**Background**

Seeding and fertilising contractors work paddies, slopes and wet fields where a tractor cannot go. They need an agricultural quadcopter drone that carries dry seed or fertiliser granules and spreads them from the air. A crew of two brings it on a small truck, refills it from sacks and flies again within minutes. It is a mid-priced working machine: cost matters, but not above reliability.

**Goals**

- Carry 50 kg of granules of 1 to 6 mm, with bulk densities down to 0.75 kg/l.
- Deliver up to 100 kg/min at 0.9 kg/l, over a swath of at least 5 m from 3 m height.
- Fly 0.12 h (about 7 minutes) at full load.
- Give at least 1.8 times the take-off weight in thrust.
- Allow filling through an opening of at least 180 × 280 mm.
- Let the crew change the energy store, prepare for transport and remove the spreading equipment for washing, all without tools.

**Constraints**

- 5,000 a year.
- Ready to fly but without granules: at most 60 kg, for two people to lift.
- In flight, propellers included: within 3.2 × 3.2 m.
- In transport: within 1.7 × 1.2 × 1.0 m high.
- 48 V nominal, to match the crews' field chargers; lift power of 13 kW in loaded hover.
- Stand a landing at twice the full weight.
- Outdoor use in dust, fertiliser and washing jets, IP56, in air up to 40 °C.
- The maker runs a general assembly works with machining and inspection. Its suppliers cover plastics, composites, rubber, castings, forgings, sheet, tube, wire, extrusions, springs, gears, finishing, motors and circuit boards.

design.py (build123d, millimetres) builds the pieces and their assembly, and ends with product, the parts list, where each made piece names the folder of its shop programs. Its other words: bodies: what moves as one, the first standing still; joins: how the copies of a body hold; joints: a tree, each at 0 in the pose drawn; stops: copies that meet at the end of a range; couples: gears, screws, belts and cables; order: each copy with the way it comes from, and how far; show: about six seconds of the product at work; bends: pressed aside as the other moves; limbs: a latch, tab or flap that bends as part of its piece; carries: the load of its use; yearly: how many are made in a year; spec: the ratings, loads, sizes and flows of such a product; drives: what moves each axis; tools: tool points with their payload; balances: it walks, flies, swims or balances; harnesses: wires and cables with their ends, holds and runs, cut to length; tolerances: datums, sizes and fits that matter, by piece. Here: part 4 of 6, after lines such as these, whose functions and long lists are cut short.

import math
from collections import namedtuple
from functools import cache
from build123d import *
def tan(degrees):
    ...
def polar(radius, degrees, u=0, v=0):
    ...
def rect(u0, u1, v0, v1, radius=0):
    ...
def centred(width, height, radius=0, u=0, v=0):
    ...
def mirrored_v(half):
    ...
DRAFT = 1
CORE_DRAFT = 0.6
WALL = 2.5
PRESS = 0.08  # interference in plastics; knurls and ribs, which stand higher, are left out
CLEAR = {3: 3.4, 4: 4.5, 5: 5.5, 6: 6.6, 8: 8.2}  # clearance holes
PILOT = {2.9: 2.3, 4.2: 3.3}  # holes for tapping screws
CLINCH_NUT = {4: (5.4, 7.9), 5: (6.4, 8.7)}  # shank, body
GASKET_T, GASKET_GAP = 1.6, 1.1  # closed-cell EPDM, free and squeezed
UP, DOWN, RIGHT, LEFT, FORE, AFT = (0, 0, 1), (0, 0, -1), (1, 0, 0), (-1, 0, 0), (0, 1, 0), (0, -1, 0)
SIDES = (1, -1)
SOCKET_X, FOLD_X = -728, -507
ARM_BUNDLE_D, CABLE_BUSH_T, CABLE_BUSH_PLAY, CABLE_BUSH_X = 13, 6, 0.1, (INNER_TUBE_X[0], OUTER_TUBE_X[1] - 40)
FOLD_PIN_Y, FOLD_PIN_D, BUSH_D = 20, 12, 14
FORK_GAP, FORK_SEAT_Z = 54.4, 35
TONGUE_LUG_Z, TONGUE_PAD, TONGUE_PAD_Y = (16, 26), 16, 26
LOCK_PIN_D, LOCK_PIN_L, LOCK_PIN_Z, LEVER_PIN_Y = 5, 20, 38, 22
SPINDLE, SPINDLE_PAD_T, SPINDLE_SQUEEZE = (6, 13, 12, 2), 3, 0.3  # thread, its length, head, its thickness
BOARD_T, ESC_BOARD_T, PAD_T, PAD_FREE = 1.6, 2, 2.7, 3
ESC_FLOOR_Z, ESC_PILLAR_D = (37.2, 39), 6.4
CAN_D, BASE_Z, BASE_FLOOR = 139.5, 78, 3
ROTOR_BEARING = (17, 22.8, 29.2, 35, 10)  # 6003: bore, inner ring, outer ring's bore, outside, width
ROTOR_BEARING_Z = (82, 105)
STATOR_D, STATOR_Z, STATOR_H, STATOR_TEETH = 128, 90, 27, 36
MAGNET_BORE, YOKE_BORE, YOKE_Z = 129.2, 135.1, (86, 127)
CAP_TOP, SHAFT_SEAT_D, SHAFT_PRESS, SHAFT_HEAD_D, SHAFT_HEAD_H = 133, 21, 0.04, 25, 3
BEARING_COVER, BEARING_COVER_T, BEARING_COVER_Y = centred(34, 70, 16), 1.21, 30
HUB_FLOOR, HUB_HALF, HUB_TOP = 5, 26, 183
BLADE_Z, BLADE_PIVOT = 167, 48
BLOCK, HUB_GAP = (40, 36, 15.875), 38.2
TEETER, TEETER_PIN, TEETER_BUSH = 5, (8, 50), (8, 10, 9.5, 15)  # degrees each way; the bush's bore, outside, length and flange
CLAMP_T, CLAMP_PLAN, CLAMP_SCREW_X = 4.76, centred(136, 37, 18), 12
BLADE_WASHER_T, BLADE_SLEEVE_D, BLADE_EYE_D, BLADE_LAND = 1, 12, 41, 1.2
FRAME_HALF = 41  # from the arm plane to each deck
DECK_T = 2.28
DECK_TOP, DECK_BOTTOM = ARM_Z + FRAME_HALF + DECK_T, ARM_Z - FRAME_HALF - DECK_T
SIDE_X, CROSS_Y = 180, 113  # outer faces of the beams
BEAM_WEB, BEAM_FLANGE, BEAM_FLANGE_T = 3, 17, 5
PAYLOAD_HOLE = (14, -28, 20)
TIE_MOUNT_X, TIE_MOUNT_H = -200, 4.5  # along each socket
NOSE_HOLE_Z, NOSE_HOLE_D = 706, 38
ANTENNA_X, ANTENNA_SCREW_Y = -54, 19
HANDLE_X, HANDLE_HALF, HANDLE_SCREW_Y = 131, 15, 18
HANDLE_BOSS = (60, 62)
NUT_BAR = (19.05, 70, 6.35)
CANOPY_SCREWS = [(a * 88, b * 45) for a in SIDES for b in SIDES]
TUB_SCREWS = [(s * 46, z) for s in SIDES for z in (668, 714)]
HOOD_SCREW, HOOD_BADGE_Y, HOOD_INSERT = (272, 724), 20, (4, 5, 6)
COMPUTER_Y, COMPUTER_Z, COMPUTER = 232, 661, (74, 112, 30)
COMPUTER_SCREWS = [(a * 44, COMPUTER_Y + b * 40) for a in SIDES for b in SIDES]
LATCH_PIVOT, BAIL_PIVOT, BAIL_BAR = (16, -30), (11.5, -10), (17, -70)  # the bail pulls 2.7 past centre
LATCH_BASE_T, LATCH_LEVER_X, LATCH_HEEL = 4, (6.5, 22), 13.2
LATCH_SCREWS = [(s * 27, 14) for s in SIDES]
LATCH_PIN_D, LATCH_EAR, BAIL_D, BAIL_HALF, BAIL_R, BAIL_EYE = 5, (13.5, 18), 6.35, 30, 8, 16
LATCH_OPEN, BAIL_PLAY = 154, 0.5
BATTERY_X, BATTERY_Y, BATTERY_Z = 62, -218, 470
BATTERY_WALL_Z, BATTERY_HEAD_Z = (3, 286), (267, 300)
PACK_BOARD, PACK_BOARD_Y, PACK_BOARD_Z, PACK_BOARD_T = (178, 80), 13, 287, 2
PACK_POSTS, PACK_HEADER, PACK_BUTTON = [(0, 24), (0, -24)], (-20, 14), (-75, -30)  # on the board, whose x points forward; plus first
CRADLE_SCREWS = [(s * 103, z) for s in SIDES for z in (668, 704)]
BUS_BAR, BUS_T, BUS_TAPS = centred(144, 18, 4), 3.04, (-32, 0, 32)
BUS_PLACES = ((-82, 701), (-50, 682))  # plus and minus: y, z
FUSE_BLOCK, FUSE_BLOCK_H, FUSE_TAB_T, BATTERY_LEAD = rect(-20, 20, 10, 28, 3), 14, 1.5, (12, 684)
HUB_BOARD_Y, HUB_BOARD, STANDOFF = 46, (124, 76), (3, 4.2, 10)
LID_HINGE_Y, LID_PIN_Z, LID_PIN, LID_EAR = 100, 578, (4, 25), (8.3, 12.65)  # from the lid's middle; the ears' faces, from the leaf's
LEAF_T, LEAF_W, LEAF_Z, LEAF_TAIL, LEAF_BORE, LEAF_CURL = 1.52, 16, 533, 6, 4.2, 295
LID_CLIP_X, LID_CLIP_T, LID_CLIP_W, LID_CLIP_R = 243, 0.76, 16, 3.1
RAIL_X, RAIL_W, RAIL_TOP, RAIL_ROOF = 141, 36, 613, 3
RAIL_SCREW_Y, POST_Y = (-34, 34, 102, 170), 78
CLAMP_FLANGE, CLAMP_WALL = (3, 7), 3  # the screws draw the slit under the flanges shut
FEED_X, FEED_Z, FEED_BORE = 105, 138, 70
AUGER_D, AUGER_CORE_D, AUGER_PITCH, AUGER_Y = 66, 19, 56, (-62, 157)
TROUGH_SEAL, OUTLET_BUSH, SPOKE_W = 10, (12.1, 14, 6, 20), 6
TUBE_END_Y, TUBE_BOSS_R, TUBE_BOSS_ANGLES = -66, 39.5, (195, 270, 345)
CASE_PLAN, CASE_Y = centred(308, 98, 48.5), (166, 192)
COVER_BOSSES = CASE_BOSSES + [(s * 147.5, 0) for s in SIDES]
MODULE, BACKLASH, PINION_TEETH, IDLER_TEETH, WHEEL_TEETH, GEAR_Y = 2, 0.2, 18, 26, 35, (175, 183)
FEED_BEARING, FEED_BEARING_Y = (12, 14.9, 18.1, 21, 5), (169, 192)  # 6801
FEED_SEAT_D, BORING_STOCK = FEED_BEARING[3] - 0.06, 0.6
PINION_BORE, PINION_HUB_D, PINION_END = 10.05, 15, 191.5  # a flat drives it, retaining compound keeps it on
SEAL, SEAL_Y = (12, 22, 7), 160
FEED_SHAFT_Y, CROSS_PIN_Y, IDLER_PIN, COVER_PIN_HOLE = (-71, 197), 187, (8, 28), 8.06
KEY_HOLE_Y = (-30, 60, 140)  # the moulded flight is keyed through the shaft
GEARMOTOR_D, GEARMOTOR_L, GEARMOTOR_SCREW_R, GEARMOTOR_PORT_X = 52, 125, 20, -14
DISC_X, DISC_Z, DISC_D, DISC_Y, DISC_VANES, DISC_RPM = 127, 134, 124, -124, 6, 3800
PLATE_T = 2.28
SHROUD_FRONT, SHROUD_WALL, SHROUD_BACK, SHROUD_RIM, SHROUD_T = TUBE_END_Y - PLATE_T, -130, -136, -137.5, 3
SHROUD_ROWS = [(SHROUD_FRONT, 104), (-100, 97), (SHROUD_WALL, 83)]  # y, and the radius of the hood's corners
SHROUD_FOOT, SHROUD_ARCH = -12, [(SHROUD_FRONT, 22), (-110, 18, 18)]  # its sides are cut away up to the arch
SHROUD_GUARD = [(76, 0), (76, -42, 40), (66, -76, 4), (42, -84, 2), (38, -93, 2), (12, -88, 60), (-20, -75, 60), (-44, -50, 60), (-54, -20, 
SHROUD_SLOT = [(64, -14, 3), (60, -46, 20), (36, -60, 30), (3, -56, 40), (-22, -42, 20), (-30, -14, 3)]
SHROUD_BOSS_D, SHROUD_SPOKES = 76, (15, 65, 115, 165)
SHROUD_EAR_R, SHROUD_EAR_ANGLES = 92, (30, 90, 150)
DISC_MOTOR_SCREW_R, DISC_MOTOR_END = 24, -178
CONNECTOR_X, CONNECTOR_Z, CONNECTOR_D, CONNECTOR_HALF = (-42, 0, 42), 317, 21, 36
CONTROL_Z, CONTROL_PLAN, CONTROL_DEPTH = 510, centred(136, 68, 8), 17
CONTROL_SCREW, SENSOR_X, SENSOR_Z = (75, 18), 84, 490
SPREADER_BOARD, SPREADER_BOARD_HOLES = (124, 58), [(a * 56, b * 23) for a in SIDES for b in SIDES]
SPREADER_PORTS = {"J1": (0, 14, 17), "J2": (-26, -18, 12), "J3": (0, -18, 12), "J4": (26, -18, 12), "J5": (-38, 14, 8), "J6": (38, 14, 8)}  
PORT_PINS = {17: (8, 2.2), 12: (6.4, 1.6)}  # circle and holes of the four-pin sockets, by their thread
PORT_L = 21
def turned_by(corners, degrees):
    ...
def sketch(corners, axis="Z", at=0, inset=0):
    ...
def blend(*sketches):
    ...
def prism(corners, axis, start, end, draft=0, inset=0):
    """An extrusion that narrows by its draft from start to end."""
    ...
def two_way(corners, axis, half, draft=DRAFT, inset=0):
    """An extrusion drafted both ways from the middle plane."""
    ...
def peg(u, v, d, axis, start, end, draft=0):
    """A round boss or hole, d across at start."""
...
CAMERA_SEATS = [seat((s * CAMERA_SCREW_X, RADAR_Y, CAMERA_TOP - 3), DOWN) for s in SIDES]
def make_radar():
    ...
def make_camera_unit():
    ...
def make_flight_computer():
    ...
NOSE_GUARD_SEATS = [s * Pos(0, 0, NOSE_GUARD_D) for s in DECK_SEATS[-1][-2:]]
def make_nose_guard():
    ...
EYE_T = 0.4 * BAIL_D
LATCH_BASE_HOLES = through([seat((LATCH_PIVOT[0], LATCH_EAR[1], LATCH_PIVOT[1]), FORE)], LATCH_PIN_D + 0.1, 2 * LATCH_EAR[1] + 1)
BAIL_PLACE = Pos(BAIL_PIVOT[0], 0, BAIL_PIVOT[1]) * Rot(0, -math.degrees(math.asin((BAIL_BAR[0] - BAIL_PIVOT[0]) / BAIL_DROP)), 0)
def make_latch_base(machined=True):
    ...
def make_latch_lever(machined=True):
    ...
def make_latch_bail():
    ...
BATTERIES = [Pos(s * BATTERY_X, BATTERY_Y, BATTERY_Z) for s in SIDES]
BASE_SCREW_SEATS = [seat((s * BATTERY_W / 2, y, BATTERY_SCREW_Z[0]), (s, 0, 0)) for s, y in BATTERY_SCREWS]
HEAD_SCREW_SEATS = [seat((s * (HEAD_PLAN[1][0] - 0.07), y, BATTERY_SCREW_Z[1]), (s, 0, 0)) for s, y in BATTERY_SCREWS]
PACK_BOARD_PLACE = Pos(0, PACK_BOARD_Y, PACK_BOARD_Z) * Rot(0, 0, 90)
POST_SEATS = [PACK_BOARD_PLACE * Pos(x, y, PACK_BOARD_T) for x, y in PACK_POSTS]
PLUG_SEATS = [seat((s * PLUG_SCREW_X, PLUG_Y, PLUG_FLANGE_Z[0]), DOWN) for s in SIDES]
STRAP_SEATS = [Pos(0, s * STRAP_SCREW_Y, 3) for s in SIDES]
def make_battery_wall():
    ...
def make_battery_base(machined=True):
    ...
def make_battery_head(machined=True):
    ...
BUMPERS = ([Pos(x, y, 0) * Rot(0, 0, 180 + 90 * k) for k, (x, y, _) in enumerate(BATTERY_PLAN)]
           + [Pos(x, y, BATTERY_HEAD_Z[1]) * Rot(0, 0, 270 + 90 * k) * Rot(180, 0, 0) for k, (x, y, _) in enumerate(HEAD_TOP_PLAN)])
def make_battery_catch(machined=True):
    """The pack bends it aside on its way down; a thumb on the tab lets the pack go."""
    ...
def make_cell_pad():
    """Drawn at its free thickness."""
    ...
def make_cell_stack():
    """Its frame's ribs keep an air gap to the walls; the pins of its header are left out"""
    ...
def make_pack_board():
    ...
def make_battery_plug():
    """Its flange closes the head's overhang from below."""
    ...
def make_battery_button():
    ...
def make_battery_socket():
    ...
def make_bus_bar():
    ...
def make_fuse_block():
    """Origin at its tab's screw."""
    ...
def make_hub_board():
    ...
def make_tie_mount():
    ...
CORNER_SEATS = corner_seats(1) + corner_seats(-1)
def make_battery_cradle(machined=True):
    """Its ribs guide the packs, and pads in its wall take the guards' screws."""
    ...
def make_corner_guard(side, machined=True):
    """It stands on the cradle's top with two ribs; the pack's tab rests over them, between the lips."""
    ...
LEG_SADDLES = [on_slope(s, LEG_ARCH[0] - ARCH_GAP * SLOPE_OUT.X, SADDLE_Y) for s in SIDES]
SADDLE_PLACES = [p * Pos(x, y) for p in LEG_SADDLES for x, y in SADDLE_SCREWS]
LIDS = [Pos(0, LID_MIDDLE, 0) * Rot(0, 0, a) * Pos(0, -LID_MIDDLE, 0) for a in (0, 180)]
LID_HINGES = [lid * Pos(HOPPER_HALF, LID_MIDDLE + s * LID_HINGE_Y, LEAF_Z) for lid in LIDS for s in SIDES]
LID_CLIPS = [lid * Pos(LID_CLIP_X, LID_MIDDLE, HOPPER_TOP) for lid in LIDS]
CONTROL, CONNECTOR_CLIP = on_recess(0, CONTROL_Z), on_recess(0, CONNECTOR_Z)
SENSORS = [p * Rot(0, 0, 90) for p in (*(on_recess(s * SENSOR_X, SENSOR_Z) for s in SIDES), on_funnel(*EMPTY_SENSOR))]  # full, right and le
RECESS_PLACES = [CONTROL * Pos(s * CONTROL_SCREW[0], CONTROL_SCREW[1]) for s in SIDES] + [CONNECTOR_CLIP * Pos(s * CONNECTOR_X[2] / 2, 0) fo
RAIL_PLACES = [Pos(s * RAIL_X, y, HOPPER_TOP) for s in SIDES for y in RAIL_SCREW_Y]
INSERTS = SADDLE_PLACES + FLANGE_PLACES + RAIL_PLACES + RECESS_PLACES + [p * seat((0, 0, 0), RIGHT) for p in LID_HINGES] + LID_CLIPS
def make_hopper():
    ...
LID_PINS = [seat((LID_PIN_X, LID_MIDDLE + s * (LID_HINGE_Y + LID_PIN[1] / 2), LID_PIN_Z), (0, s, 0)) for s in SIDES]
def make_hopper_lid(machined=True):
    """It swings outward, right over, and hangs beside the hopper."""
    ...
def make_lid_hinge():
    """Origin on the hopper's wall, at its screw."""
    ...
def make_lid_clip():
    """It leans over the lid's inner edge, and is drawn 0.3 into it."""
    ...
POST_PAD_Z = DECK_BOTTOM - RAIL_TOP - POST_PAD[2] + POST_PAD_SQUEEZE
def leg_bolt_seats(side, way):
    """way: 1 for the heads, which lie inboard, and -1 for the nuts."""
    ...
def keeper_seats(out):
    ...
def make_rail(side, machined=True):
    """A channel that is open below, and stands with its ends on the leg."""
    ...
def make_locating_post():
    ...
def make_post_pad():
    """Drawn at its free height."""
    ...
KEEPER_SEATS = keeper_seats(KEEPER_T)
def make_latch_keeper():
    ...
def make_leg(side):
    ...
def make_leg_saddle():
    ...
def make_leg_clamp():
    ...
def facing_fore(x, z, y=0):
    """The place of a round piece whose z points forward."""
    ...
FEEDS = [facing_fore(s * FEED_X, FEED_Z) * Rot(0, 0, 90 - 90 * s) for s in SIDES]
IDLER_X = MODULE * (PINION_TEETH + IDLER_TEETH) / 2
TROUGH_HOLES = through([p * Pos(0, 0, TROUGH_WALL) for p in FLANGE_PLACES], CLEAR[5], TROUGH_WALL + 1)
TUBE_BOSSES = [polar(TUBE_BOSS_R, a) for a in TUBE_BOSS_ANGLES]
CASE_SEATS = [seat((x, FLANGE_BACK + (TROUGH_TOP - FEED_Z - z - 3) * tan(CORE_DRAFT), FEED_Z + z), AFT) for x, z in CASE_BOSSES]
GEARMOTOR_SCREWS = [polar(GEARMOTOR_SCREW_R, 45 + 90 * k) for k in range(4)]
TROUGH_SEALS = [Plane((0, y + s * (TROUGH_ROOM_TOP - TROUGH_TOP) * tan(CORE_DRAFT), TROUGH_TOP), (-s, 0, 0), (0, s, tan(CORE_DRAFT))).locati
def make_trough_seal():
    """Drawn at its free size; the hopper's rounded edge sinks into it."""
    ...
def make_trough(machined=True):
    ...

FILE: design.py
def make_feed_screw():
    """Along z, parted in y = 0. Each half turn is straight along the pull, and its rim is the helix."""
    r, quarter = AUGER_D / 2, AUGER_PITCH / 4

    def ribbon(y, thickness):
        spine = [Vector((r + 0.5) * math.sin(math.radians(a)), y, quarter * a / 90) for a in range(-75, 76, 15)]
        spine = [Vector(-r - 3, y, -quarter - 1.5), *spine, Vector(r + 3, y, quarter + 1.5)]
        near, far = ([p + Vector(0, 0, s * thickness / 2) for p in spine[::s]] for s in SIDES)
        return Wire([Edge.make_spline(near), Edge.make_line(near[-1], far[0]), Edge.make_spline(far), Edge.make_line(far[-1], near[0])])

    half_turn = Solid.make_loft([ribbon(0, 4), ribbon(r + 1, 3)], ruled=True)
    web = prism([(3, 1), (r - 3, quarter - 3), (r + 2, quarter - 1), (r + 2, quarter + 1), (r - 3, quarter + 3), (3, 2 * quarter - 1)], "Y", -1.4, 1.4)
    with BuildPart() as screw:
        add([Pos(0, 0, AUGER_Y[0] + (2 * k + 1) * quarter - 2) * Rot(0, 0, 180 * k) * piece for k in range(8) for piece in (half_turn, web)[: 1 + (k < 7)]])
        add(spun([(0, AUGER_Y[0]), (r, AUGER_Y[0] + 2), (r, AUGER_Y[1] - 2), (0, AUGER_Y[1])]), mode=Mode.INTERSECT)
        add(spun([(0, AUGER_Y[0] + 3), (AUGER_CORE_D / 2, AUGER_Y[0] + 5), (AUGER_CORE_D / 2, AUGER_Y[1] - 0.6), (FEED_BEARING[0] / 2, AUGER_Y[1]), (0, AUGER_Y[1])]))
        cut(make_feed_shaft(False))
    return screw.part


KEY_HOLES = through([seat((7, 0, y), RIGHT) for y in KEY_HOLE_Y], 4, 14)
SHAFT_PIN_HOLE, WHEEL_PIN_HOLE = (through([seat((r, 0, CROSS_PIN_Y), RIGHT)], 3, 2 * r + 1) for r in (7, 10))


def make_feed_shaft(pinned=True):
    with BuildPart() as shaft:
        add(peg(0, 0, FEED_BEARING[0], "Z", *FEED_SHAFT_Y))
        chamfer(shaft.edges().filter_by(GeomType.CIRCLE), 0.5)
        drill(KEY_HOLES + SHAFT_PIN_HOLE * pinned)
    return shaft.part


def gear_sketch(teeth):
    """Involute teeth of 20 degrees, with one tooth on +x."""
    pitch = MODULE * teeth / 2
    base, tip, root = pitch * math.cos(math.radians(20)), pitch + MODULE, pitch - 1.25 * MODULE
    involute = lambda r: math.degrees(math.tan(a := math.acos(min(base / r, 1))) - a)
    half = lambda r: 90 / teeth - math.degrees(BACKLASH / 2 / pitch) + involute(pitch) - involute(r)
    radii = [max(base, root) + (tip - max(base, root)) * k / 4 for k in range(5)]
    at = lambda r, degrees: Vector(*polar(r, degrees), GEAR_Y[0])
    edges = []
    for k in range(teeth):
        a = 360 * k / teeth
        for s in SIDES:
            edges.append(Edge.make_spline([at(r, a + s * half(r)) for r in radii]))
            if root < base:
                edges.append(Edge.make_line(at(root, a + s * half(root)), at(base, a + s * half(base))))
        edges.append(Edge.make_three_point_arc(at(tip, a - half(tip)), at(tip, a), at(tip, a + half(tip))))
        edges.append(Edge.make_three_point_arc(at(root, a + half(root)), at(root, a + 180 / teeth), at(root, a + 360 / teeth - half(root))))
    return Face(Wire(edges))


def gear_blank(teeth, hub_d, hub_z):
    """Rim, web and hub."""
    rim = MODULE * (teeth / 2 - 1.25) - 3
    pockets = [spun([(hub_d / 2, face), (rim, face), (rim - 0.3, face + way * WALL), (hub_d / 2 + 0.3, face + way * WALL)]) for face, way in zip(GEAR_Y, SIDES)]
    hubs = [peg(0, 0, hub_d, "Z", face, end, DRAFT) for face, end in zip(GEAR_Y, hub_z) if face != end]
    return Solid.extrude(gear_sketch(teeth), (0, 0, GEAR_Y[1] - GEAR_Y[0])).cut(*pockets).fuse(*hubs)


def flatted(d, start, end):
    """A shaft with a flat of a tenth of its diameter."""
    return peg(0, 0, d, "Z", start, end) & prism(rect(-d, 0.4 * d, -d, d), "Z", start, end)


def make_feed_wheel(machined=True):
    with BuildPart() as wheel:
        add(gear_blank(WHEEL_TEETH, 20, (GEAR_Y[0], FEED_BEARING_Y[1] - 1)))
        add([peg(0, 0, 16, "Z", GEAR_Y[0], FEED_BEARING_Y[0] + FEED_BEARING[4], 3), peg(0, 0, 16, "Z", FEED_BEARING_Y[1] - 1, FEED_BEARING_Y[1] - 0.3, 3)])
        cut(*(peg(0, 0, FEED_BEARING[0] + 0.16, "Z", GEAR_Y[1], end, -CORE_DRAFT) for end in (170, 195)))
        if machined:
            drill(WHEEL_PIN_HOLE)
    return wheel.part


def make_idler_gear():
    with BuildPart() as gear:
        add(gear_blank(IDLER_TEETH, 15, (GEAR_Y[0] - 0.7, CASE_Y[1] - 4.3)))
        cut(*(peg(0, 0, IDLER_PIN[0] + 0.15, "Z", GEAR_Y[1], end, -CORE_DRAFT) for end in (170, 195)))
    return gear.part


def make_feed_pinion():
    with BuildPart() as gear:
        extrude(gear_sketch(PINION_TEETH), GEAR_Y[1] - GEAR_Y[0], dir=UP)
        add(peg(0, 0, PINION_HUB_D, "Z", GEAR_Y[1], PINION_END))
        cut(flatted(PINION_BORE, GEAR_Y[0], PINION_END))
    return gear.part


def make_gear_case(machined=True):
    rear, front = CASE_Y
    stock = 0 if machined else BORING_STOCK
    floor, seat_r = rear + 3, (FEED_SEAT_D - stock) / 2
    with BuildPart() as case:
        add(prism(CASE_PLAN, "Y", front, rear, DRAFT))
        cut(prism(CASE_PLAN, "Y", front, floor, DRAFT, WALL))
        add([peg(x, z, 9, "Y", front, rear + 1, -CORE_DRAFT) for x, z in COVER_BOSSES])
        for s in SIDES:
            add([peg(s * FEED_X, 0, 28, "Y", rear, SEAL_Y, DRAFT), peg(s * FEED_X, 0, 27, "Y", floor, GEAR_Y[0] - 1, DRAFT), peg(s * IDLER_X, 0, 14, "Y", floor, GEAR_Y[0] - 1, DRAFT)])
        fillet(inside_corners(case, "Y", floor), 1)
        for s in SIDES:
            cut(spun([(0, SEAL_Y), (SEAL[1] / 2, SEAL_Y), (SEAL[1] / 2, SEAL_Y + SEAL[2]), (9, SEAL_Y + SEAL[2]), (9.1, floor), (seat_r, floor), (seat_r, front), (0, front)], "Y", s * FEED_X))
            cut(peg(s * IDLER_X, 0, IDLER_PIN[0] - stock, "Y", front, rear + 1.5))
        cut(*(peg(x, z, PILOT[4.2] + 0.1, "Y", end, (rear + front) / 2, CORE_DRAFT) for x, z in COVER_BOSSES for end in CASE_Y))
        cut(peg(0, 0, 26.2, "Y", rear, floor), *(peg(x, z, CLEAR[4], "Y", rear, floor) for x, z in GEARMOTOR_SCREWS))
    return case.part


def make_gear_cover(machined=True):
    """The idlers' pins locate it, so that each shaft's bearings stand in line."""
    inner, stock = CASE_Y[1], 0 if machined else BORING_STOCK
    with BuildPart() as cover:
        add(prism(CASE_PLAN, "Y", inner, inner + 8, DRAFT))
        cut(prism(CASE_PLAN, "Y", inner + 8, inner + 3, DRAFT, 2))
        cut(*(peg(x, z, 9.4, "Y", inner + 3, inner + 9, -DRAFT) for x, z in COVER_BOSSES[:4]))
        for s in SIDES:
            add([peg(s * FEED_X, 0, 27, "Y", inner + 3, inner + 8.5, 2), peg(s * IDLER_X, 0, 14, "Y", inner + 3, inner + 6.5, 2), peg(s * IDLER_X, 0, 14, "Y", inner, inner - 4, 2)])
            cut(peg(s * FEED_X, 0, FEED_SEAT_D - stock, "Y", inner, inner + FEED_BEARING[4]), peg(s * FEED_X, 0, 18, "Y", inner, inner + 6), peg(s * IDLER_X, 0, COVER_PIN_HOLE - stock, "Y", inner - 4, inner + 4))
        cut(*(peg(x, z, CLEAR[4], "Y", inner, inner + 3) for x, z in COVER_BOSSES))
    return cover.part


GEARMOTOR_HOLES = tapped([Pos(x, y, CASE_Y[0]) for x, y in GEARMOTOR_SCREWS], 4, 8)


def make_gearmotor():
    r, face = GEARMOTOR_D / 2, CASE_Y[0]
    with BuildPart() as motor:
        add(spun([(0, face - GEARMOTOR_L), (r - 2, face - GEARMOTOR_L, 4), (r - 2, face - 50), (r, face - 48), (r, face), (13, face), (13, face + 3), (5.05, face + 3), (5.05, face - 15), (0, face - 15)]))
        add(peg(GEARMOTOR_PORT_X, 0, 8, "Z", face - GEARMOTOR_L, face - GEARMOTOR_L - 8))  # M8 socket for the sensor
        drill(GEARMOTOR_HOLES)
    return motor.part


def make_gearmotor_shaft():
    with BuildPart() as shaft:
        add([peg(0, 0, 10, "Z", CASE_Y[0] - 15, GEAR_Y[0]), flatted(10, GEAR_Y[0], GEAR_Y[1] + 3)])
    return shaft.part


# Discs


def shroud_section(radius, foot=SHROUD_FOOT):
    """Half of a twelve-sided hood, with straight sides down to its foot."""
    corners = [(*polar(radius, a), 12) for a in range(15, 180, 30)]
    return [(corners[0][0], foot, 5), *corners, (corners[-1][0], foot, 5)]


DISCS = [facing_fore(s * DISC_X, DISC_Z) for s in SIDES]
FEED_OFFSET = (FEED_X - DISC_X, FEED_Z - DISC_Z)
PLATE_OUTLINE = shroud_section(SHROUD_ROWS[0][1], 14) + [(FEED_OFFSET[0] + x, z, r) for x, z, r in ((-50, 14, 8), (-44, -43, 36), (44, -43, 36), (52, 14, 12))]
OUTLET_WINDOW = [(SPOKE_W / 2, 12, 1.5), (12, SPOKE_W / 2, 1.5), (32.5, SPOKE_W / 2, 2), (32.5, 32.5, 27), (SPOKE_W / 2, 32.5, 2)]  # four spokes carry the screw's outer bush
PLATE_WINDOWS = [[(FEED_OFFSET[0] + x, FEED_OFFSET[1] + z, r) for x, z, r in turned_by(OUTLET_WINDOW, 90 * k)] for k in range(4)]
PLATE_HOLES = [(*FEED_OFFSET, OUTLET_BUSH[1])] + [(FEED_OFFSET[0] + x, FEED_OFFSET[1] + z, CLEAR[4]) for x, z in TUBE_BOSSES]
SHROUD_EARS = [polar(SHROUD_EAR_R, a) for a in SHROUD_EAR_ANGLES]
PLATE_HOLES += [(x, z, CLINCH_NUT[4][0]) for x, z in SHROUD_EARS]
SHROUD_BORE = through([seat((0, SHROUD_BACK, 0), AFT)], 24.21, SHROUD_T + 3, -2)  # a 61/64 inch drill; it takes the sprue with it
DISC_MOTOR_SCREWS = [polar(DISC_MOTOR_SCREW_R, 45 + 90 * k) for k in range(4)]
DISC_MOTOR_HOLES = tapped([Pos(x, y, SHROUD_BACK) for x, y in DISC_MOTOR_SCREWS], 4, 8)
DISC_HUB_END = DISC_Y + 8
DISC_SHAFT_HOLES = tapped([Pos(0, 0, DISC_HUB_END - 0.3)], 4, 10)


def make_shroud_plate():
    return flat_piece(PLATE_OUTLINE, PLATE_T, PLATE_HOLES, PLATE_WINDOWS)


def shroud_hood(inset, foot):
    (front, a), (knee, b), (wall, c) = SHROUD_ROWS
    return blend(*(sketch(shroud_section(radius, foot), "Y", y, inset) for y, radius in ((front, a), (knee, b), (wall + inset, c + inset * (b - c) / (knee - wall)))))


def shroud_channels(wall):
    """The screws lie in channels of the hood."""
    start = SHROUD_FRONT - (0 if wall else SHROUD_T)
    return [prism(turned_by(rect(SHROUD_EAR_R - 5, 130, -5.5, 5.5, 4), a), "Y", start, SHROUD_WALL, -DRAFT, -wall) for a in SHROUD_EAR_ANGLES]


def shroud_rooms():
    return [eased(shroud_hood(SHROUD_T, -60), "Y", 0).cut(*shroud_channels(SHROUD_T - 0.3)), eased(peg(0, 0, SHROUD_BOSS_D - 2 * SHROUD_T, "Y", SHROUD_WALL + SHROUD_T, SHROUD_BACK + SHROUD_T, 3), "Y", 0)]


def shroud_mouth(far=200):
    """All that lies before the hood and under its arch."""
    inner = SHROUD_WALL + SHROUD_T
    return prism([(far, far), (SHROUD_FRONT, far), *SHROUD_ARCH, (inner, SHROUD_FOOT + 4), (inner, -far), (far, -far)], "X", -far, far)


def make_disc_shroud(machined=True):
    inner, radius = SHROUD_WALL + SHROUD_T, SHROUD_ROWS[-1][1]
    rim = prism(shroud_section(radius), "Y", SHROUD_WALL, SHROUD_RIM, 2)
    with BuildPart() as shroud:
        add(shroud_hood(0, SHROUD_FOOT))
        add(rim - prism(shroud_section(radius, -60), "Y", SHROUD_RIM, SHROUD_WALL, 2, 2.3))
        add([rim & prism(turned_by(rect(SHROUD_BOSS_D / 2 - 2, radius, -1.2, 1.2), a), "Y", SHROUD_WALL, SHROUD_BACK + 0.5, 2) for a in SHROUD_SPOKES])
        add(prism(SHROUD_GUARD, "Y", inner, SHROUD_WALL, 3))
        cut(prism(SHROUD_SLOT, "Y", SHROUD_WALL, inner, 3))
        add(peg(0, 0, SHROUD_BOSS_D, "Y", inner, SHROUD_BACK, 3))
        cut(*shroud_rooms(), shroud_mouth(), *shroud_channels(0))
        cut(*(peg(x, z, CLEAR[4], "Y", SHROUD_BACK, SHROUD_BACK + SHROUD_T) for x, z in DISC_MOTOR_SCREWS))
        cut(*(peg(x, z, CLEAR[4], "Y", SHROUD_FRONT, SHROUD_FRONT - SHROUD_T) for x, z in SHROUD_EARS))
        if machined:
            drill(SHROUD_BORE)
    return shroud.part


def make_spreading_disc():
    with BuildPart() as disc:
        add(peg(0, 0, DISC_D, "Z", DISC_Y, DISC_Y + 3, 3))
        add(peg(0, 0, 15, "Z", DISC_Y, DISC_HUB_END, DRAFT))
        add([prism(turned_by(rect(20, DISC_D / 2 - 1, -1.6, 1.6), 360 * k / DISC_VANES), "Z", DISC_Y + 3, SHROUD_FRONT - 6, CORE_DRAFT) for k in range(DISC_VANES)])
        fillet(inside_corners(disc), 0.7)
        cut(flatted(8.15, DISC_Y, DISC_HUB_END))
    return disc.part


def make_disc_motor():
    face, end = SHROUD_BACK, DISC_MOTOR_END
    with BuildPart() as motor:
        add(spun([(0, end - 2), (4, end - 2), (5, end), (29, end, 3), (30, end + 8), (37, end + 8, 2), (37, end + 16, 1), (33, end + 17), (33, face), (12, face), (12, face + 3), (6.05, face + 3), (6.05, face - 12), (0, face - 12)]))
        add([peg(*polar(36, 30 + 60 * k), 9, "Z", end + 6, end + 18) for k in range(6)])
        add(prism(rect(-17, 17, -33, -14, 4), "Z", end - 6, end + 8))  # lead housing
        drill(DISC_MOTOR_HOLES)
    return motor.part


def make_disc_motor_shaft():
    with BuildPart() as shaft:
        add([peg(0, 0, 12, "Z", SHROUD_BACK - 12, DISC_Y), flatted(8, DISC_Y, DISC_HUB_END - 0.3)])
        drill(DISC_SHAFT_HOLES)
    return shaft.part


# Module electrics: z points aft from the hopper's wall

CONNECTOR_OUT = 3 + CONNECTOR_D / 2
CONNECTOR_CLIP_HOLES = through([Pos(s * CONNECTOR_X[2] / 2, 0, 3) for s in SIDES], CLEAR[5], 4)
SPREADER_BOARD_Z = 5
PORT_BODY = CONTROL_DEPTH - WALL - SPREADER_BOARD_Z - BOARD_T
PORTS = [CONTROL * Pos(x, y, SPREADER_BOARD_Z + BOARD_T) for x, y, _ in SPREADER_PORTS.values()]


def make_connector_clip(machined=True):
    r, half = CONNECTOR_D / 2, 22
    with BuildPart() as clip:
        add(two_way(rect(CONNECTOR_X[0] - 6, CONNECTOR_X[2] + 6, 0, 3), "Y", half, CORE_DRAFT))
        add([peg(x, CONNECTOR_OUT, CONNECTOR_D + 5, "Y", 0, s * half, DRAFT) for x in CONNECTOR_X for s in SIDES])
        add([two_way(rect(x - r + 1, x + r - 1, 0, 7), "Y", half, CORE_DRAFT) for x in CONNECTOR_X])
        cut(*(peg(x, CONNECTOR_OUT, CONNECTOR_D, "Y", 0, s * half, -DRAFT) for x in CONNECTOR_X for s in SIDES))
        cut(*(two_way([(x - r + 0.7, CONNECTOR_OUT), (x + r - 0.7, CONNECTOR_OUT), (x + r - 0.7, CONNECTOR_OUT + 5), (x + r + 5, CONNECTOR_OUT + 9), (x + r + 5, 30), (x - r - 5, 30), (x - r - 5, CONNECTOR_OUT + 9), (x - r + 0.7, CONNECTOR_OUT + 5)], "Y", half, -CORE_DRAFT) for x in CONNECTOR_X))
        if machined:
            drill(CONNECTOR_CLIP_HOLES)
    return clip.part


def make_inline_connector():
    r = CONNECTOR_D / 2
    with BuildPart() as connector:
        add(spun(mirrored_v([(0, CONNECTOR_HALF), (4.5, CONNECTOR_HALF), (6, 28), (r + 1.5, 26), (r + 1.5, 22.3), (r, 22.3)]), "Y"))
    return connector.part


def make_control_cover():
    """It stands on the feet under its ears, and its rim presses the gasket."""
    ears = [(s * CONTROL_SCREW[0], CONTROL_SCREW[1]) for s in SIDES]
    with BuildPart() as cover:
        add(prism(CONTROL_PLAN, "Z", GASKET_GAP, CONTROL_DEPTH, 2))
        fillet(cover.edges().group_by(Axis.Z)[-1], 3)
        add(prism(centred(2 * CONTROL_SCREW[0] + 14, 15, 7, 0, CONTROL_SCREW[1]), "Z", GASKET_GAP, GASKET_GAP + 3, 3))
        add([peg(x, y, 12, "Z", GASKET_GAP, 0, 5) for x, y in ears])
        cut(prism(CONTROL_PLAN, "Z", GASKET_GAP, CONTROL_DEPTH - WALL, 2, WALL))
        add([peg(x, y, 6.2, "Z", SPREADER_BOARD_Z + BOARD_T, CONTROL_DEPTH - 1, -DRAFT) for x, y in SPREADER_BOARD_HOLES])
        fillet(inside_corners(cover, "Z", CONTROL_DEPTH - WALL), 1)
        cut(*(peg(x, y, PILOT[2.9], "Z", SPREADER_BOARD_Z + BOARD_T, CONTROL_DEPTH - 2, CORE_DRAFT) for x, y in SPREADER_BOARD_HOLES))
        cut(*(peg(x, y, thread + 0.2, "Z", CONTROL_DEPTH - WALL, CONTROL_DEPTH, -DRAFT) for x, y, thread in SPREADER_PORTS.values()))
        cut(*(peg(x, y, CLEAR[5], "Z", 0, GASKET_GAP + 3, -DRAFT) for x, y in ears))
    return cover.part


def make_control_gasket():
    """Closes the cover's back."""
    return flat_piece(CONTROL_PLAN, GASKET_T)


def make_spreader_board():
    sockets = [(x, y, *PORT_PINS[thread]) for x, y, thread in SPREADER_PORTS.values() if thread in PORT_PINS]
    return circuit_board(SPREADER_BOARD, SPREADER_BOARD_HOLES, [(x + a, y + b, hole) for x, y, circle, hole in sockets for a, b in (polar(circle / 2, 45 + 90 * k) for k in range(4))])


def make_level_sensor():
    with BuildPart() as sensor:
        add([peg(0, 0, 24, "Z", 0, 12, 5), prism(rect(0, 27, -7, 7, 6), "Z", 0, 3)])
        cut(peg(20, 0, CLEAR[5], "Z", 0, 3))
    return sensor.part


# Where each copy stands


def on(places, seats):
    return [p * s for p in places for s in seats]


HERE, HALF_TURNS = [Location()], [Rot(0, 0, 0), Rot(0, 0, 180)]
POSTS = [Pos(a * RAIL_X, b * POST_Y, RAIL_TOP) for a in SIDES for b in SIDES]
IDLERS = [facing_fore(s * IDLER_X, FEED_Z) for s in SIDES]
PINION = facing_fore(0, FEED_Z) * Rot(0, 0, 180 / PINION_TEETH)
CASE = Pos(0, 0, FEED_Z)
SHROUDS = [Pos(s * DISC_X, 0, DISC_Z) for s in SIDES]
SIDE_COVERS = [socket * SIDE_COVER_PLACES[side] for socket, side in zip(SOCKETS, OUTBOARD)]
HANDLES = [Pos(s * HANDLE_X, 0, DECK_TOP) for s in SIDES]
HANDLE_SHELLS = on(HANDLES, HALF_TURNS)
PLATES = [Pos(s * DISC_X, TUBE_END_Y - PLATE_T * (s < 0), DISC_Z) * Rot(0, 0, 90 - 90 * s) * Rot(90, 0, 0) for s in SIDES]
BUS_BARS = [Pos(0, y, z) for y, z in BUS_PLACES]
BUS_SCREW_X = (BUS_TAPS[2], BUS_TAPS[0], -BATTERY_X, BATTERY_X, BUS_TAPS[1])  # arms 1 to 4, then the fuse block and the hub board
HUB_BOARD_Z = DECK_BOTTOM + STANDOFF[2]
PACK_BOARDS = on(BATTERIES, [PACK_BOARD_PLACE])
STRAPS = on(BATTERIES, [Pos(0, 0, BATTERY_HEAD_Z[1])])
FOLD_AXES = [arm * Pos(FOLD_X, side * FOLD_PIN_Y, 0) for arm, side in zip(ARMS, OUTBOARD)]
CLAMPS = on(ROTORS, [Pos(0, 0, BLADE_Z)])
BLADES = on(on(CLAMPS, HALF_TURNS), [Pos(BLADE_PIVOT, 0, 0)])
SPINDLES = on(LOCKS, [seat((0, TONGUE_PAD_Y + SPINDLE_PAD_T - SPINDLE_SQUEEZE, 0), FORE)])
STOW_PLUGS = [arm * STOW_SEATS[-side] for arm, side in zip(ARMS[:2], OUTBOARD)]

PLACES = {
    "Hopper": HERE,
    "Hopper insert": INSERTS,
    "Hopper lid": LIDS,
    "Lid hinge": LID_HINGES,
    "Lid hinge screw": on(LID_HINGES, [seat((LEAF_T, 0, 0), RIGHT)]),
    "Lid rivet": on(LIDS, LID_PINS),
    "Lid clip": LID_CLIPS,
    "Lid clip screw": on(LID_CLIPS, [Pos(0, 0, LID_CLIP_T)]),
    "Right rail": HERE,
    "Left rail": HERE,
    "Rail screw": on(RAIL_PLACES, [Pos(0, 0, WALL)]),
    "Locating post": POSTS,
    "Post pad": on(POSTS, [Pos(0, 0, POST_PAD_Z)]),
    "Post screw": on(POSTS, [Pos(0, 0, 3)]),
    "Latch keeper": HALF_TURNS,
    "Keeper screw": on(HALF_TURNS, KEEPER_SEATS),
    "Keeper nut": on(on(HALF_TURNS, keeper_seats(-WALL)), [Rot(180, 0, 0)]),
    "Right leg": HERE,
    "Left leg": HERE,
    "Leg bolt": leg_bolt_seats(1, 1) + leg_bolt_seats(-1, 1),
    "Leg nut": leg_bolt_seats(1, -1) + leg_bolt_seats(-1, -1),
    "Leg saddle": LEG_SADDLES,
    "Leg clamp": LEG_SADDLES,
    "Saddle screw": on(SADDLE_PLACES, [Pos(0, 0, CLAMP_FLANGE[1])]),
    "Trough": HERE,
    "Trough seal": TROUGH_SEALS,
    "Trough screw": [h.seat for h in TROUGH_HOLES],
    "Feed screw": FEEDS,
    "Feed shaft": FEEDS,
    "Feed wheel": FEEDS,
    "Cross pin": on(FEEDS, [seat((-10, 0, CROSS_PIN_Y), RIGHT)]),
    "Idler gear": IDLERS,
    "Idler pin": on(IDLERS, [Pos(0, 0, CASE_Y[0] + 1.5)]),
    "Feed pinion": [PINION],
    "Gear case": [CASE],
    "Gear case screw": CASE_SEATS,
    "Gear cover": [CASE],
    "Gear cover screw": [CASE * seat((x, CASE_Y[1] + 3, z), FORE) for x, z in COVER_BOSSES],
    "Shaft seal": on(FEEDS, [Pos(0, 0, SEAL_Y)]),
    "Feed bearing outer": on(FEEDS, [Pos(0, 0, y) for y in FEED_BEARING_Y]),
    "Feed bearing inner": on(FEEDS, [Pos(0, 0, y) for y in FEED_BEARING_Y]),
    "Feed motor": [facing_fore(0, FEED_Z)],
    "Feed motor shaft": [PINION],
    "Feed motor screw": on([facing_fore(0, FEED_Z, CASE_Y[0] + 3)], [Pos(*p) for p in GEARMOTOR_SCREWS]),
    "Shroud plate": PLATES,
    "Outlet bush": [seat((s * FEED_X, SHROUD_FRONT, FEED_Z), AFT) for s in SIDES],
    "Shroud nut": on(SHROUDS, [seat((x, TUBE_END_Y, z), FORE) for x, z in SHROUD_EARS]),
    "Shroud plate screw": [seat((s * FEED_X + x, SHROUD_FRONT, FEED_Z + z), AFT) for s in SIDES for x, z in TUBE_BOSSES],
    "Disc shroud": SHROUDS,
    "Shroud screw": on(SHROUDS, [seat((x, SHROUD_FRONT - SHROUD_T, z), AFT) for x, z in SHROUD_EARS]),
    "Disc motor": DISCS,
    "Disc motor shaft": DISCS,
    "Disc motor screw": on(DISCS, [Pos(x, y, SHROUD_BACK + SHROUD_T) for x, y in DISC_MOTOR_SCREWS]),
    "Spreading disc": DISCS,
    "Disc washer": on(DISCS, [Pos(0, 0, DISC_HUB_END)]),
    "Disc screw, thread lock": on(DISCS, [Pos(0, 0, DISC_HUB_END + 1)]),
    "Connector clip": [CONNECTOR_CLIP],
    "Inline connector": [CONNECTOR_CLIP * Pos(x, 0, CONNECTOR_OUT) for x in CONNECTOR_X],
    "Control cover": [CONTROL],
    "Control gasket": [CONTROL],
    "Spreader board": [CONTROL * Pos(0, 0, SPREADER_BOARD_Z)],
    "Payload socket": PORTS[:1],
    "Motor socket": PORTS[1:4],
    "Sensor socket": PORTS[4:],
    "Spreader board screw": [CONTROL * seat((x, y, SPREADER_BOARD_Z), DOWN) for x, y in SPREADER_BOARD_HOLES],
    "Level sensor": SENSORS,
    "Wall screw": [p * Pos(0, 0, 3 + GASKET_GAP * (k < 2)) for k, p in enumerate(RECESS_PLACES)],
    "Lower deck": [Pos(0, 0, DECK_BOTTOM)],
    "Upper deck": [Pos(0, 0, DECK_TOP - DECK_T)],
    "Lower deck screw, thread lock": on(SOCKETS, COLUMN_SEATS[-1]),
    "Upper deck screw, thread lock": on(SOCKETS, COLUMN_SEATS[1]),
    "Lower beam screw, thread lock": BEAM_SEATS[-1][:-2],
    "Upper beam screw, thread lock": BEAM_SEATS[1],
    "Socket floor screw, thread lock": on(SOCKETS, WING_SEATS),
    "Deck grommet": [Pos(*PAYLOAD_HOLE[:2], DECK_BOTTOM + DECK_T)],
    "Tie mount": on(SOCKETS, [Pos(TIE_MOUNT_X, 0, -FRAME_HALF)]),
    "Side beam": SIDE_BEAMS,
    "Front beam": [FRONT_BEAM],
    "Nose cable bush": [Pos(0, CROSS_Y, NOSE_HOLE_Z) * Rot(90, 0, 0)],
    "Rear beam": [REAR_BEAM],
    "Beam rivet nut": on(SIDE_BEAMS, [seat((0, y, z), RIGHT) for y, z in LATCH_SCREWS]),
    "Arm socket": SOCKETS,
    "Side cover": SIDE_COVERS,
    "Side cover screw": on(SIDE_COVERS, SIDE_COVER_SEATS),
    "Antenna": on(SOCKETS[:2], [Pos(ANTENNA_X, 0, SOCKET_TOP)]),
    "Blanking cap": on(SOCKETS[2:], [Pos(ANTENNA_X, 0, SOCKET_TOP)]),
    "Antenna screw": on(SOCKETS, ANTENNA_SEATS),
    "Handle shell": HANDLE_SHELLS,

    "Handle shell screw": on(HANDLE_SHELLS, [seat((3, *HANDLE_BOSS), RIGHT)]),
    "Nut bar": on(HANDLES, [Pos(0, 0, 3 + NUT_BAR[0] / 2 * tan(DRAFT) + NUT_BAR[2] / 2)]),
    "Handle screw": HANDLE_SEATS,
    "Canopy": [Pos(0, 0, DECK_TOP)],
    "Canopy gasket": [Pos(0, 0, DECK_TOP)],
    "Canopy nut": [seat((x, y, DECK_TOP - DECK_T), DOWN) for x, y in CANOPY_SCREWS],
    "Canopy screw": [Pos(x, y, DECK_TOP + WALL) for x, y in CANOPY_SCREWS],
    "Nose tub": HERE,
    "Nose tub screw": [seat((x, CROSS_Y - BEAM_WEB, z), AFT) for x, z in TUB_SCREWS],
    "Nose tub nut": TUB_SEATS,
    "Hood": HERE,
    "Hood insert": [seat((s * HOOD_PAD_X, *HOOD_SCREW), (s, 0, 0)) for s in SIDES],
    "Hood cheek screw": HOOD_SEATS,
    "Hood screw": [Pos(0, HOOD_BADGE_Y, CANOPY_TOP + WALL)],
    "Radar": HERE,
    "Radar screw": RADAR_SEATS,
    "Camera unit": HERE,
    "Camera screw": CAMERA_SEATS,
    "Flight computer": HERE,
    "Computer screw": [Pos(x, y, COMPUTER_Z + 4) for x, y in COMPUTER_SCREWS],
    "Nose guard": HERE,
    "Nose guard screw": NOSE_GUARD_SEATS,
    "Latch base": SIDE_BEAMS,
    "Latch screw": on(SIDE_BEAMS, LATCH_SEATS),
    "Latch lever": SIDE_BEAMS,
    "Latch rivet": on(SIDE_BEAMS, [LATCH_BASE_HOLES[0].seat]),
    "Latch spring washer": on(SIDE_BEAMS, [seat((LATCH_PIVOT[0], s * (LATCH_HEEL - 0.05), LATCH_PIVOT[1]), (0, s, 0)) for s in SIDES]),
    "Latch bail": on(SIDE_BEAMS, [BAIL_PLACE]),
    "Bail rivet": on(SIDE_BEAMS, [BAIL_PLACE * seat((0, BAIL_HALF + EYE_T / 2 + BAIL_PLAY / 2, 0), FORE)]),
    "Battery cradle": HERE,
    "Cradle screw": [seat((x, BEAM_WEB - CROSS_Y, z), FORE) for x, z in CRADLE_SCREWS],
    "Cradle nut": CRADLE_SEATS,
    "Right corner guard": HERE,
    "Left corner guard": HERE,
    "Corner guard screw": CORNER_SEATS,
    "Battery socket": [Pos(s * BATTERY_X, 0, 0) for s in SIDES],
    "Battery socket screw": TERMINAL_SEATS,
    "Battery catch": CATCHES,
    "Battery catch screw": CATCH_SEATS,
    "Bus bar": BUS_BARS,
    "Bus nut": on(BUS_BARS, [seat((x, 0, 0), DOWN) for x in BUS_TAPS]),
    "Bus screw": [bar * Pos(x, 0, BUS_T + FUSE_TAB_T * (x == k == 0)) for k, bar in enumerate(BUS_BARS) for x in BUS_SCREW_X],
    "Fuse block": [BUS_BARS[0] * Pos(0, 0, BUS_T)],
    "Hub board": [Pos(0, HUB_BOARD_Y, HUB_BOARD_Z)],
    "Standoff": [Pos(x, y, DECK_BOTTOM) for x, y in HUB_BOARD_POSTS],
    "Hub board screw": [Pos(x, y, HUB_BOARD_Z + BOARD_T) for x, y in HUB_BOARD_POSTS],
    "Battery base": BATTERIES,
    "Cell pad": on(BATTERIES, [Pos(0, 0, BATTERY_WALL_Z[0])]),
    "Cell stack": BATTERIES,
    "Pack board": PACK_BOARDS,
    "Terminal screw": on(BATTERIES, POST_SEATS),
    "Battery plug": BATTERIES,
    "Battery plug screw": on(BATTERIES, PLUG_SEATS),
    "Battery button": on(PACK_BOARDS, [Pos(*PACK_BUTTON, PACK_BOARD_T)]),
    "Battery wall": on(BATTERIES, HALF_TURNS),
    "Battery base screw": on(BATTERIES, BASE_SCREW_SEATS),
    "Battery head": BATTERIES,
    "Battery head screw": on(BATTERIES, HEAD_SCREW_SEATS),
    "Corner bumper": on(BATTERIES, BUMPERS),
    "Battery strap": STRAPS,
    "Strap screw": on(STRAPS, STRAP_SEATS),
    "Inner tube": ARMS,
    "Socket rivet": on(SOCKETS, [RIVET_SEATS["socket"]]),
    "Knuckle": FOLDS,
    "Knuckle rivet": on(FOLDS, [RIVET_SEATS["knuckle"]]),
    "Fold pin": on(FOLD_AXES, [Pos(0, 0, -FORK_SEAT_Z)]),
    "Fold nut": on(FOLD_AXES, [seat((0, 0, -FORK_SEAT_Z), DOWN)]),
    "Fold bush": on(FOLD_AXES, [seat((0, 0, s * TONGUE_LUG_Z[1]), (0, 0, s)) for s in SIDES]),
    "Lock gate": LOCKS,
    "Gate spindle": SPINDLES,
    "Gate pad": SPINDLES,
    "Lock lever": LOCKS,
    "Gate pin": on(LOCKS, [seat((-LOCK_PIN_L / 2, 0, -LOCK_PIN_Z), RIGHT)]),
    "Catch pin": on(LOCKS, [seat((-LOCK_PIN_L / 2, 0, LOCK_PIN_Z), RIGHT)]),
    "Lever pin": on(LOCKS, [seat((-LOCK_PIN_L / 2, LEVER_PIN_Y, LOCK_PIN_Z), RIGHT)]),
    "Tongue": FOLDS,
    "Tongue rivet": on(FOLDS, [RIVET_SEATS["tongue"]]),
    "Outer tube": ARMS,
    "Motor bracket": ARMS,
    "Tube screw": on(ARMS, [TUBE_SEAT]),
    "Tip guard": ARMS,
    "Tip guard screw": on(ARMS, GUARD_SEATS),
    "Nozzle bracket": ARMS[2:],
    "Belly screw": on(ARMS[:2], BELLY_SEATS) + on(on(ARMS[2:], BELLY_SEATS), [Pos(0, 0, 3)]),
    "Controller case": ARMS,
    "Left arm clip": ARM_CLIPS[:1],
    "Right arm clip": ARM_CLIPS[1:],
    "Stow plug": STOW_PLUGS,
    "Stow plug screw": on(STOW_PLUGS, [Pos(0, 0, 4)]),
    "Root cable bush": on(ARMS, [seat((CABLE_BUSH_X[0], 0, 0), RIGHT)]),
    "Tip cable bush": on(ARMS, [seat((CABLE_BUSH_X[1], 0, 0), RIGHT)]),
    "Controller screw": [arm * s * Pos(0, 0, 3 * (k > 1 and s.position.Y * OUTBOARD[k] > 0)) for k, arm in enumerate(ARMS) for s in ESC_SEATS],
    "Lamp lens": ARMS,
    "Thermal pad": on(ARMS, [ESC_BOARD_PLACE * Pos(0, 0, -PAD_T)]),
    "Controller board": on(ARMS, [ESC_BOARD_PLACE]),
    "Supply socket": on(ARMS, [ESC_BOARD_PLACE * Pos(0, 0, ESC_BOARD_T)]),
    "Phase socket": on(ARMS, [ESC_BOARD_PLACE * Pos(0, 0, ESC_BOARD_T)]),
    "Controller floor": ARMS,
    "Controller floor screw": on(ARMS, [seat((x, y, ESC_FLOOR_Z[0]), DOWN) for x, y in ESC_PILLARS]),
    "Controller seal": on(ARMS, [Pos(0, 0, ESC_FLOOR_Z[1])]),
    "Motor base": ARMS,
    "Motor screw, thread lock": on(ARMS, MOTOR_SEATS),
    "Rotor bearing outer": on(ARMS, [Pos(0, 0, z) for z in ROTOR_BEARING_Z]),
    "Rotor bearing inner": on(ARMS, [Pos(0, 0, z) for z in ROTOR_BEARING_Z]),
    "Bearing spacer": on(ARMS, [Pos(0, 0, ROTOR_BEARING_Z[0] + ROTOR_BEARING[4])]),
    "Inner spacer": on(ARMS, [Pos(0, 0, ROTOR_BEARING_Z[0] + ROTOR_BEARING[4])]),
    "Bore circlip": on(ARMS, [Pos(0, 0, BEARING_TOP)]),
    "Shaft circlip": on(ARMS, [Pos(0, 0, ROTOR_BEARING_Z[0] - 1)]),
    "Bearing cover": on(ARMS, [Pos(0, 0, BASE_Z - BEARING_COVER_T)]),
    "Bearing cover screw": on(ARMS, BEARING_COVER_SEATS),
    "Stator": ARMS,
    "Magnet ring": on(ROTORS, [Pos(0, 0, STATOR_Z)]),
    "Rotor yoke": on(ROTORS, [Pos(0, 0, YOKE_Z[0])]),
    "Rotor cap": ROTORS,
    "Rotor shaft": ROTORS,
    "Propeller hub": ROTORS,
    "Hub screw, thread lock": on(ROTORS, HUB_SEATS),
    "Clamp block": CLAMPS,
    "Clamp plate": on(CLAMPS, [Pos(0, 0, z) for z in (-CLAMP_FACE, BLOCK[2] / 2)]),
    "Clamp screw": on(CLAMPS, [seat((a * CLAMP_SCREW_X, 0, b * CLAMP_FACE), (0, 0, b)) for a in SIDES for b in SIDES]),
    "Teeter bush": on(CLAMPS, [seat((0, s * BLOCK[1] / 2, 0), (0, s, 0)) for s in SIDES]),
    "Teeter pin": on(ROTORS, [TEETER_SEATS[0] * Pos(0, 0, -TEETER_PIN[1])]),
    "Teeter nut": on(ROTORS, TEETER_SEATS[1:]),
    "Teeter damper": on(ROTORS, [Pos(0, 0, CAP_TOP + HUB_FLOOR)]),
    "Propeller blade CCW": BLADES[0:2] + BLADES[4:6],
    "Propeller blade CW": BLADES[2:4] + BLADES[6:8],
    "Pivot washer": on(BLADES, [Pos(0, 0, z) for z in (BLOCK[2] / 2 - BLADE_WASHER_T, -BLOCK[2] / 2)]),
    "Pivot sleeve": on(BLADES, [Pos(0, 0, -BLOCK[2] / 2)]),
    "Pivot bolt": on(BLADES, [Pos(0, 0, CLAMP_FACE)]),
    "Pivot nut": on(BLADES, [seat((0, 0, -CLAMP_FACE), DOWN)]),
}


def placed(name, piece):
    return [place * piece for place in PLACES[name]]


if __name__ == "__main__":
    assembly = Compound(children=[
        *placed("Hopper", make_hopper()),  # Hopper
        *placed("Hopper insert", make_wall_nut()),  # Hopper insert
        *placed("Hopper lid", make_hopper_lid()),  # Hopper lid
        *placed("Lid hinge", make_lid_hinge()),  # Lid hinge
        *placed("Lid hinge screw", make_button_screw(5, 12)),  # Lid hinge screw
        *placed("Lid rivet", make_rivet(*LID_PIN)),  # Lid rivet
        *placed("Lid clip", make_lid_clip()),  # Lid clip
        *placed("Lid clip screw", make_button_screw(5, 12)),  # Lid clip screw
        *placed("Right rail", make_rail(1)),  # Right rail
        *placed("Left rail", make_rail(-1)),  # Left rail
        *placed("Rail screw", make_button_screw(5, 14)),  # Rail screw
        *placed("Locating post", make_locating_post()),  # Locating post
        *placed("Post pad", make_post_pad()),  # Post pad
        *placed("Post screw", make_button_screw(5, 14)),  # Post screw
        *placed("Latch keeper", make_latch_keeper()),  # Latch keeper
        *placed("Keeper screw", make_button_screw(5, 20)),  # Keeper screw
        *placed("Keeper nut", make_lock_nut(5)),  # Keeper nut
        *placed("Right leg", make_leg(1)),  # Right leg
        *placed("Left leg", make_leg(-1)),  # Left leg
        *placed("Leg bolt", make_button_screw(5, 45)),  # Leg bolt
        *placed("Leg nut", make_lock_nut(5)),  # Leg nut
        *placed("Leg saddle", make_leg_saddle()),  # Leg saddle
        *placed("Leg clamp", make_leg_clamp()),  # Leg clamp
        *placed("Saddle screw", make_button_screw(5, 20)),  # Saddle screw
        *placed("Trough", make_trough()),  # Trough
        *placed("Trough seal", make_trough_seal()),  # Trough seal
        *placed("Trough screw", make_button_screw(5, 14)),  # Trough screw
        *placed("Feed screw", make_feed_screw()),  # Feed screw
        *placed("Feed shaft", make_feed_shaft()),  # Feed shaft
        *placed("Feed wheel", make_feed_wheel()),  # Feed wheel
        *placed("Cross pin", make_spring_pin(3, 20)),  # Cross pin
        *placed("Idler gear", make_idler_gear()),  # Idler gear
        *placed("Idler pin", make_ring(0, *IDLER_PIN)),  # Idler pin
        *placed("Feed pinion", make_feed_pinion()),  # Feed pinion
        *placed("Gear case", make_gear_case()),  # Gear case
        *placed("Gear case screw", make_tapping_screw(4.2, 13)),  # Gear case screw
        *placed("Gear cover", make_gear_cover()),  # Gear cover
        *placed("Gear cover screw", make_tapping_screw(4.2, 13)),  # Gear cover screw
        *placed("Shaft seal", make_lip_seal(*SEAL)),  # Shaft seal
        *placed("Feed bearing outer", make_bearing_outer(*FEED_BEARING[1:])),  # Feed bearing outer
        *placed("Feed bearing inner", make_ring(*FEED_BEARING[:2], FEED_BEARING[4])),  # Feed bearing inner
        *placed("Feed motor", make_gearmotor()),  # Feed motor
        *placed("Feed motor shaft", make_gearmotor_shaft()),  # Feed motor shaft
        *placed("Feed motor screw", make_button_screw(4, 8)),  # Feed motor screw
        *placed("Shroud plate", make_shroud_plate()),  # Shroud plate
        *placed("Outlet bush", make_flanged_bush(OUTLET_BUSH[0], OUTLET_BUSH[1] + PRESS, *OUTLET_BUSH[2:])),  # Outlet bush
        *placed("Shroud nut", make_clinch_nut(4)),  # Shroud nut
        *placed("Shroud plate screw", make_tapping_screw(4.2, 13)),  # Shroud plate screw
        *placed("Disc shroud", make_disc_shroud()),  # Disc shroud
        *placed("Shroud screw", make_button_screw(4, 8)),  # Shroud screw
        *placed("Disc motor", make_disc_motor()),  # Disc motor
        *placed("Disc motor shaft", make_disc_motor_shaft()),  # Disc motor shaft
        *placed("Disc motor screw", make_button_screw(4, 8)),  # Disc motor screw
        *placed("Spreading disc", make_spreading_disc()),  # Spreading disc
        *placed("Disc washer", make_ring(4.3, 12, 1)),  # Disc washer
        *placed("Disc screw, thread lock", make_button_screw(4, 8)),  # Disc screw, thread lock
        *placed("Connector clip", make_connector_clip()),  # Connector clip
        *placed("Inline connector", make_inline_connector()),  # Inline connector
        *placed("Control cover", make_control_cover()),  # Control cover
        *placed("Control gasket", make_control_gasket()),  # Control gasket
        *placed("Spreader board", make_spreader_board()),  # Spreader board
        *placed("Payload socket", make_round_socket(SPREADER_PORTS["J1"][2], PORT_BODY, PORT_L)),  # Payload socket
        *placed("Motor socket", make_round_socket(SPREADER_PORTS["J2"][2], PORT_BODY, PORT_L)),  # Motor socket
        *placed("Sensor socket", make_round_socket(SPREADER_PORTS["J5"][2], PORT_BODY, PORT_L)),  # Sensor socket
        *placed("Spreader board screw", make_tapping_screw(2.9, 6.5)),  # Spreader board screw
        *placed("Level sensor", make_level_sensor()),  # Level sensor
        *placed("Wall screw", make_button_screw(5, 14)),  # Wall screw
        *placed("Lower deck", make_lower_deck()),  # Lower deck
        *placed("Upper deck", make_upper_deck()),  # Upper deck
        *placed("Lower deck screw, thread lock", make_button_screw(5, 12)),  # Lower deck screw, thread lock
        *placed("Upper deck screw, thread lock", make_button_screw(5, 12)),  # Upper deck screw, thread lock
        *placed("Lower beam screw, thread lock", make_button_screw(5, 8)),  # Lower beam screw, thread lock
        *placed("Upper beam screw, thread lock", make_button_screw(5, 8)),  # Upper beam screw, thread lock
        *placed("Socket floor screw, thread lock", make_button_screw(4, 8)),  # Socket floor screw, thread lock
        *placed("Deck grommet", make_grommet(PAYLOAD_HOLE[2], 15, DECK_T)),  # Deck grommet
        *placed("Tie mount", make_tie_mount()),  # Tie mount
        *placed("Side beam", make_side_beam()),  # Side beam
        *placed("Front beam", make_front_beam()),  # Front beam
        *placed("Nose cable bush", make_nose_bush()),  # Nose cable bush
        *placed("Rear beam", make_rear_beam()),  # Rear beam
        *placed("Beam rivet nut", make_rivet_nut()),  # Beam rivet nut
        *placed("Arm socket", make_arm_socket()),  # Arm socket
        *placed("Side cover", make_side_cover()),  # Side cover
        *placed("Side cover screw", make_button_screw(4, 8)),  # Side cover screw
        *placed("Antenna", make_antenna()),  # Antenna
        *placed("Blanking cap", make_blanking_cap()),  # Blanking cap
        *placed("Antenna screw", make_button_screw(4, 8)),  # Antenna screw
        *placed("Handle shell", make_handle_shell()),  # Handle shell
        *placed("Handle shell screw", make_tapping_screw(4.2, 13)),  # Handle shell screw
        *placed("Nut bar", make_nut_bar()),  # Nut bar
        *placed("Handle screw", make_button_screw(5, 12)),  # Handle screw
        *placed("Canopy", make_canopy()),  # Canopy
        *placed("Canopy gasket", make_canopy_gasket()),  # Canopy gasket
        *placed("Canopy nut", make_clinch_nut(4)),  # Canopy nut
        *placed("Canopy screw", make_button_screw(4, 8)),  # Canopy screw
        *placed("Nose tub", make_nose_tub()),  # Nose tub
        *placed("Nose tub screw", make_button_screw(5, 16)),  # Nose tub screw
        *placed("Nose tub nut", make_lock_nut(5)),  # Nose tub nut
        *placed("Hood", make_hood()),  # Hood
        *placed("Hood insert", make_ring(*HOOD_INSERT[:2], -HOOD_INSERT[2])),  # Hood insert
        *placed("Hood cheek screw", make_button_screw(4, 8)),  # Hood cheek screw
        *placed("Hood screw", make_tapping_screw(4.2, 13)),  # Hood screw
        *placed("Radar", make_radar()),  # Radar
        *placed("Radar screw", make_button_screw(4, 12)),  # Radar screw
        *placed("Camera unit", make_camera_unit()),  # Camera unit
        *placed("Camera screw", make_button_screw(4, 8)),  # Camera screw
        *placed("Flight computer", make_flight_computer()),  # Flight computer
        *placed("Computer screw", make_tapping_screw(4.2, 13)),  # Computer screw
        *placed("Nose guard", make_nose_guard()),  # Nose guard
        *placed("Nose guard screw", make_button_screw(5, 20)),  # Nose guard screw
        *placed("Latch base", make_latch_base()),  # Latch base
        *placed("Latch screw", make_button_screw(5, 14)),  # Latch screw
        *placed("Latch lever", make_latch_lever()),  # Latch lever
        *placed("Latch rivet", make_rivet(LATCH_PIN_D, 2 * LATCH_EAR[1])),  # Latch rivet
        *placed("Latch spring washer", make_ring(5.3, 10, 0.5)),  # Latch spring washer
        *placed("Latch bail", make_latch_bail()),  # Latch bail
        *placed("Bail rivet", make_rivet(LATCH_PIN_D, 2 * BAIL_HALF + EYE_T + BAIL_PLAY)),  # Bail rivet
        *placed("Battery cradle", make_battery_cradle()),  # Battery cradle
        *placed("Cradle screw", make_button_screw(5, 16)),  # Cradle screw
        *placed("Cradle nut", make_lock_nut(5)),  # Cradle nut
        *placed("Right corner guard", make_corner_guard(1)),  # Right corner guard
        *placed("Left corner guard", make_corner_guard(-1)),  # Left corner guard
        *placed("Corner guard screw", make_tapping_screw(2.9, 9.5)),  # Corner guard screw
        *placed("Battery socket", make_battery_socket()),  # Battery socket
        *placed("Battery socket screw", make_button_screw(4, 12)),  # Battery socket screw
        *placed("Battery catch", make_battery_catch()),  # Battery catch
        *placed("Battery catch screw", make_button_screw(4, 12)),  # Battery catch screw
        *placed("Bus bar", make_bus_bar()),  # Bus bar
        *placed("Bus nut", make_clinch_nut(5)),  # Bus nut
        *placed("Bus screw", make_button_screw(5, 10)),  # Bus screw
        *placed("Fuse block", make_fuse_block()),  # Fuse block
        *placed("Hub board", make_hub_board()),  # Hub board
        *placed("Standoff", make_ring(*STANDOFF)),  # Standoff
        *placed("Hub board screw", make_button_screw(3, 8)),  # Hub board screw
        *placed("Battery base", make_battery_base()),  # Battery base
        *placed("Cell pad", make_cell_pad()),  # Cell pad
        *placed("Cell stack", make_cell_stack()),  # Cell stack
        *placed("Pack board", make_pack_board()),  # Pack board
        *placed("Terminal screw", make_button_screw(5, 10)),  # Terminal screw
        *placed("Battery plug", make_battery_plug()),  # Battery plug
        *placed("Battery plug screw", make_tapping_screw(2.9, 9.5)),  # Battery plug screw
        *placed("Battery button", make_battery_button()),  # Battery button
        *placed("Battery wall", make_battery_wall()),  # Battery wall
        *placed("Battery base screw", make_tapping_screw(2.9, 9.5)),  # Battery base screw
        *placed("Battery head", make_battery_head()),  # Battery head
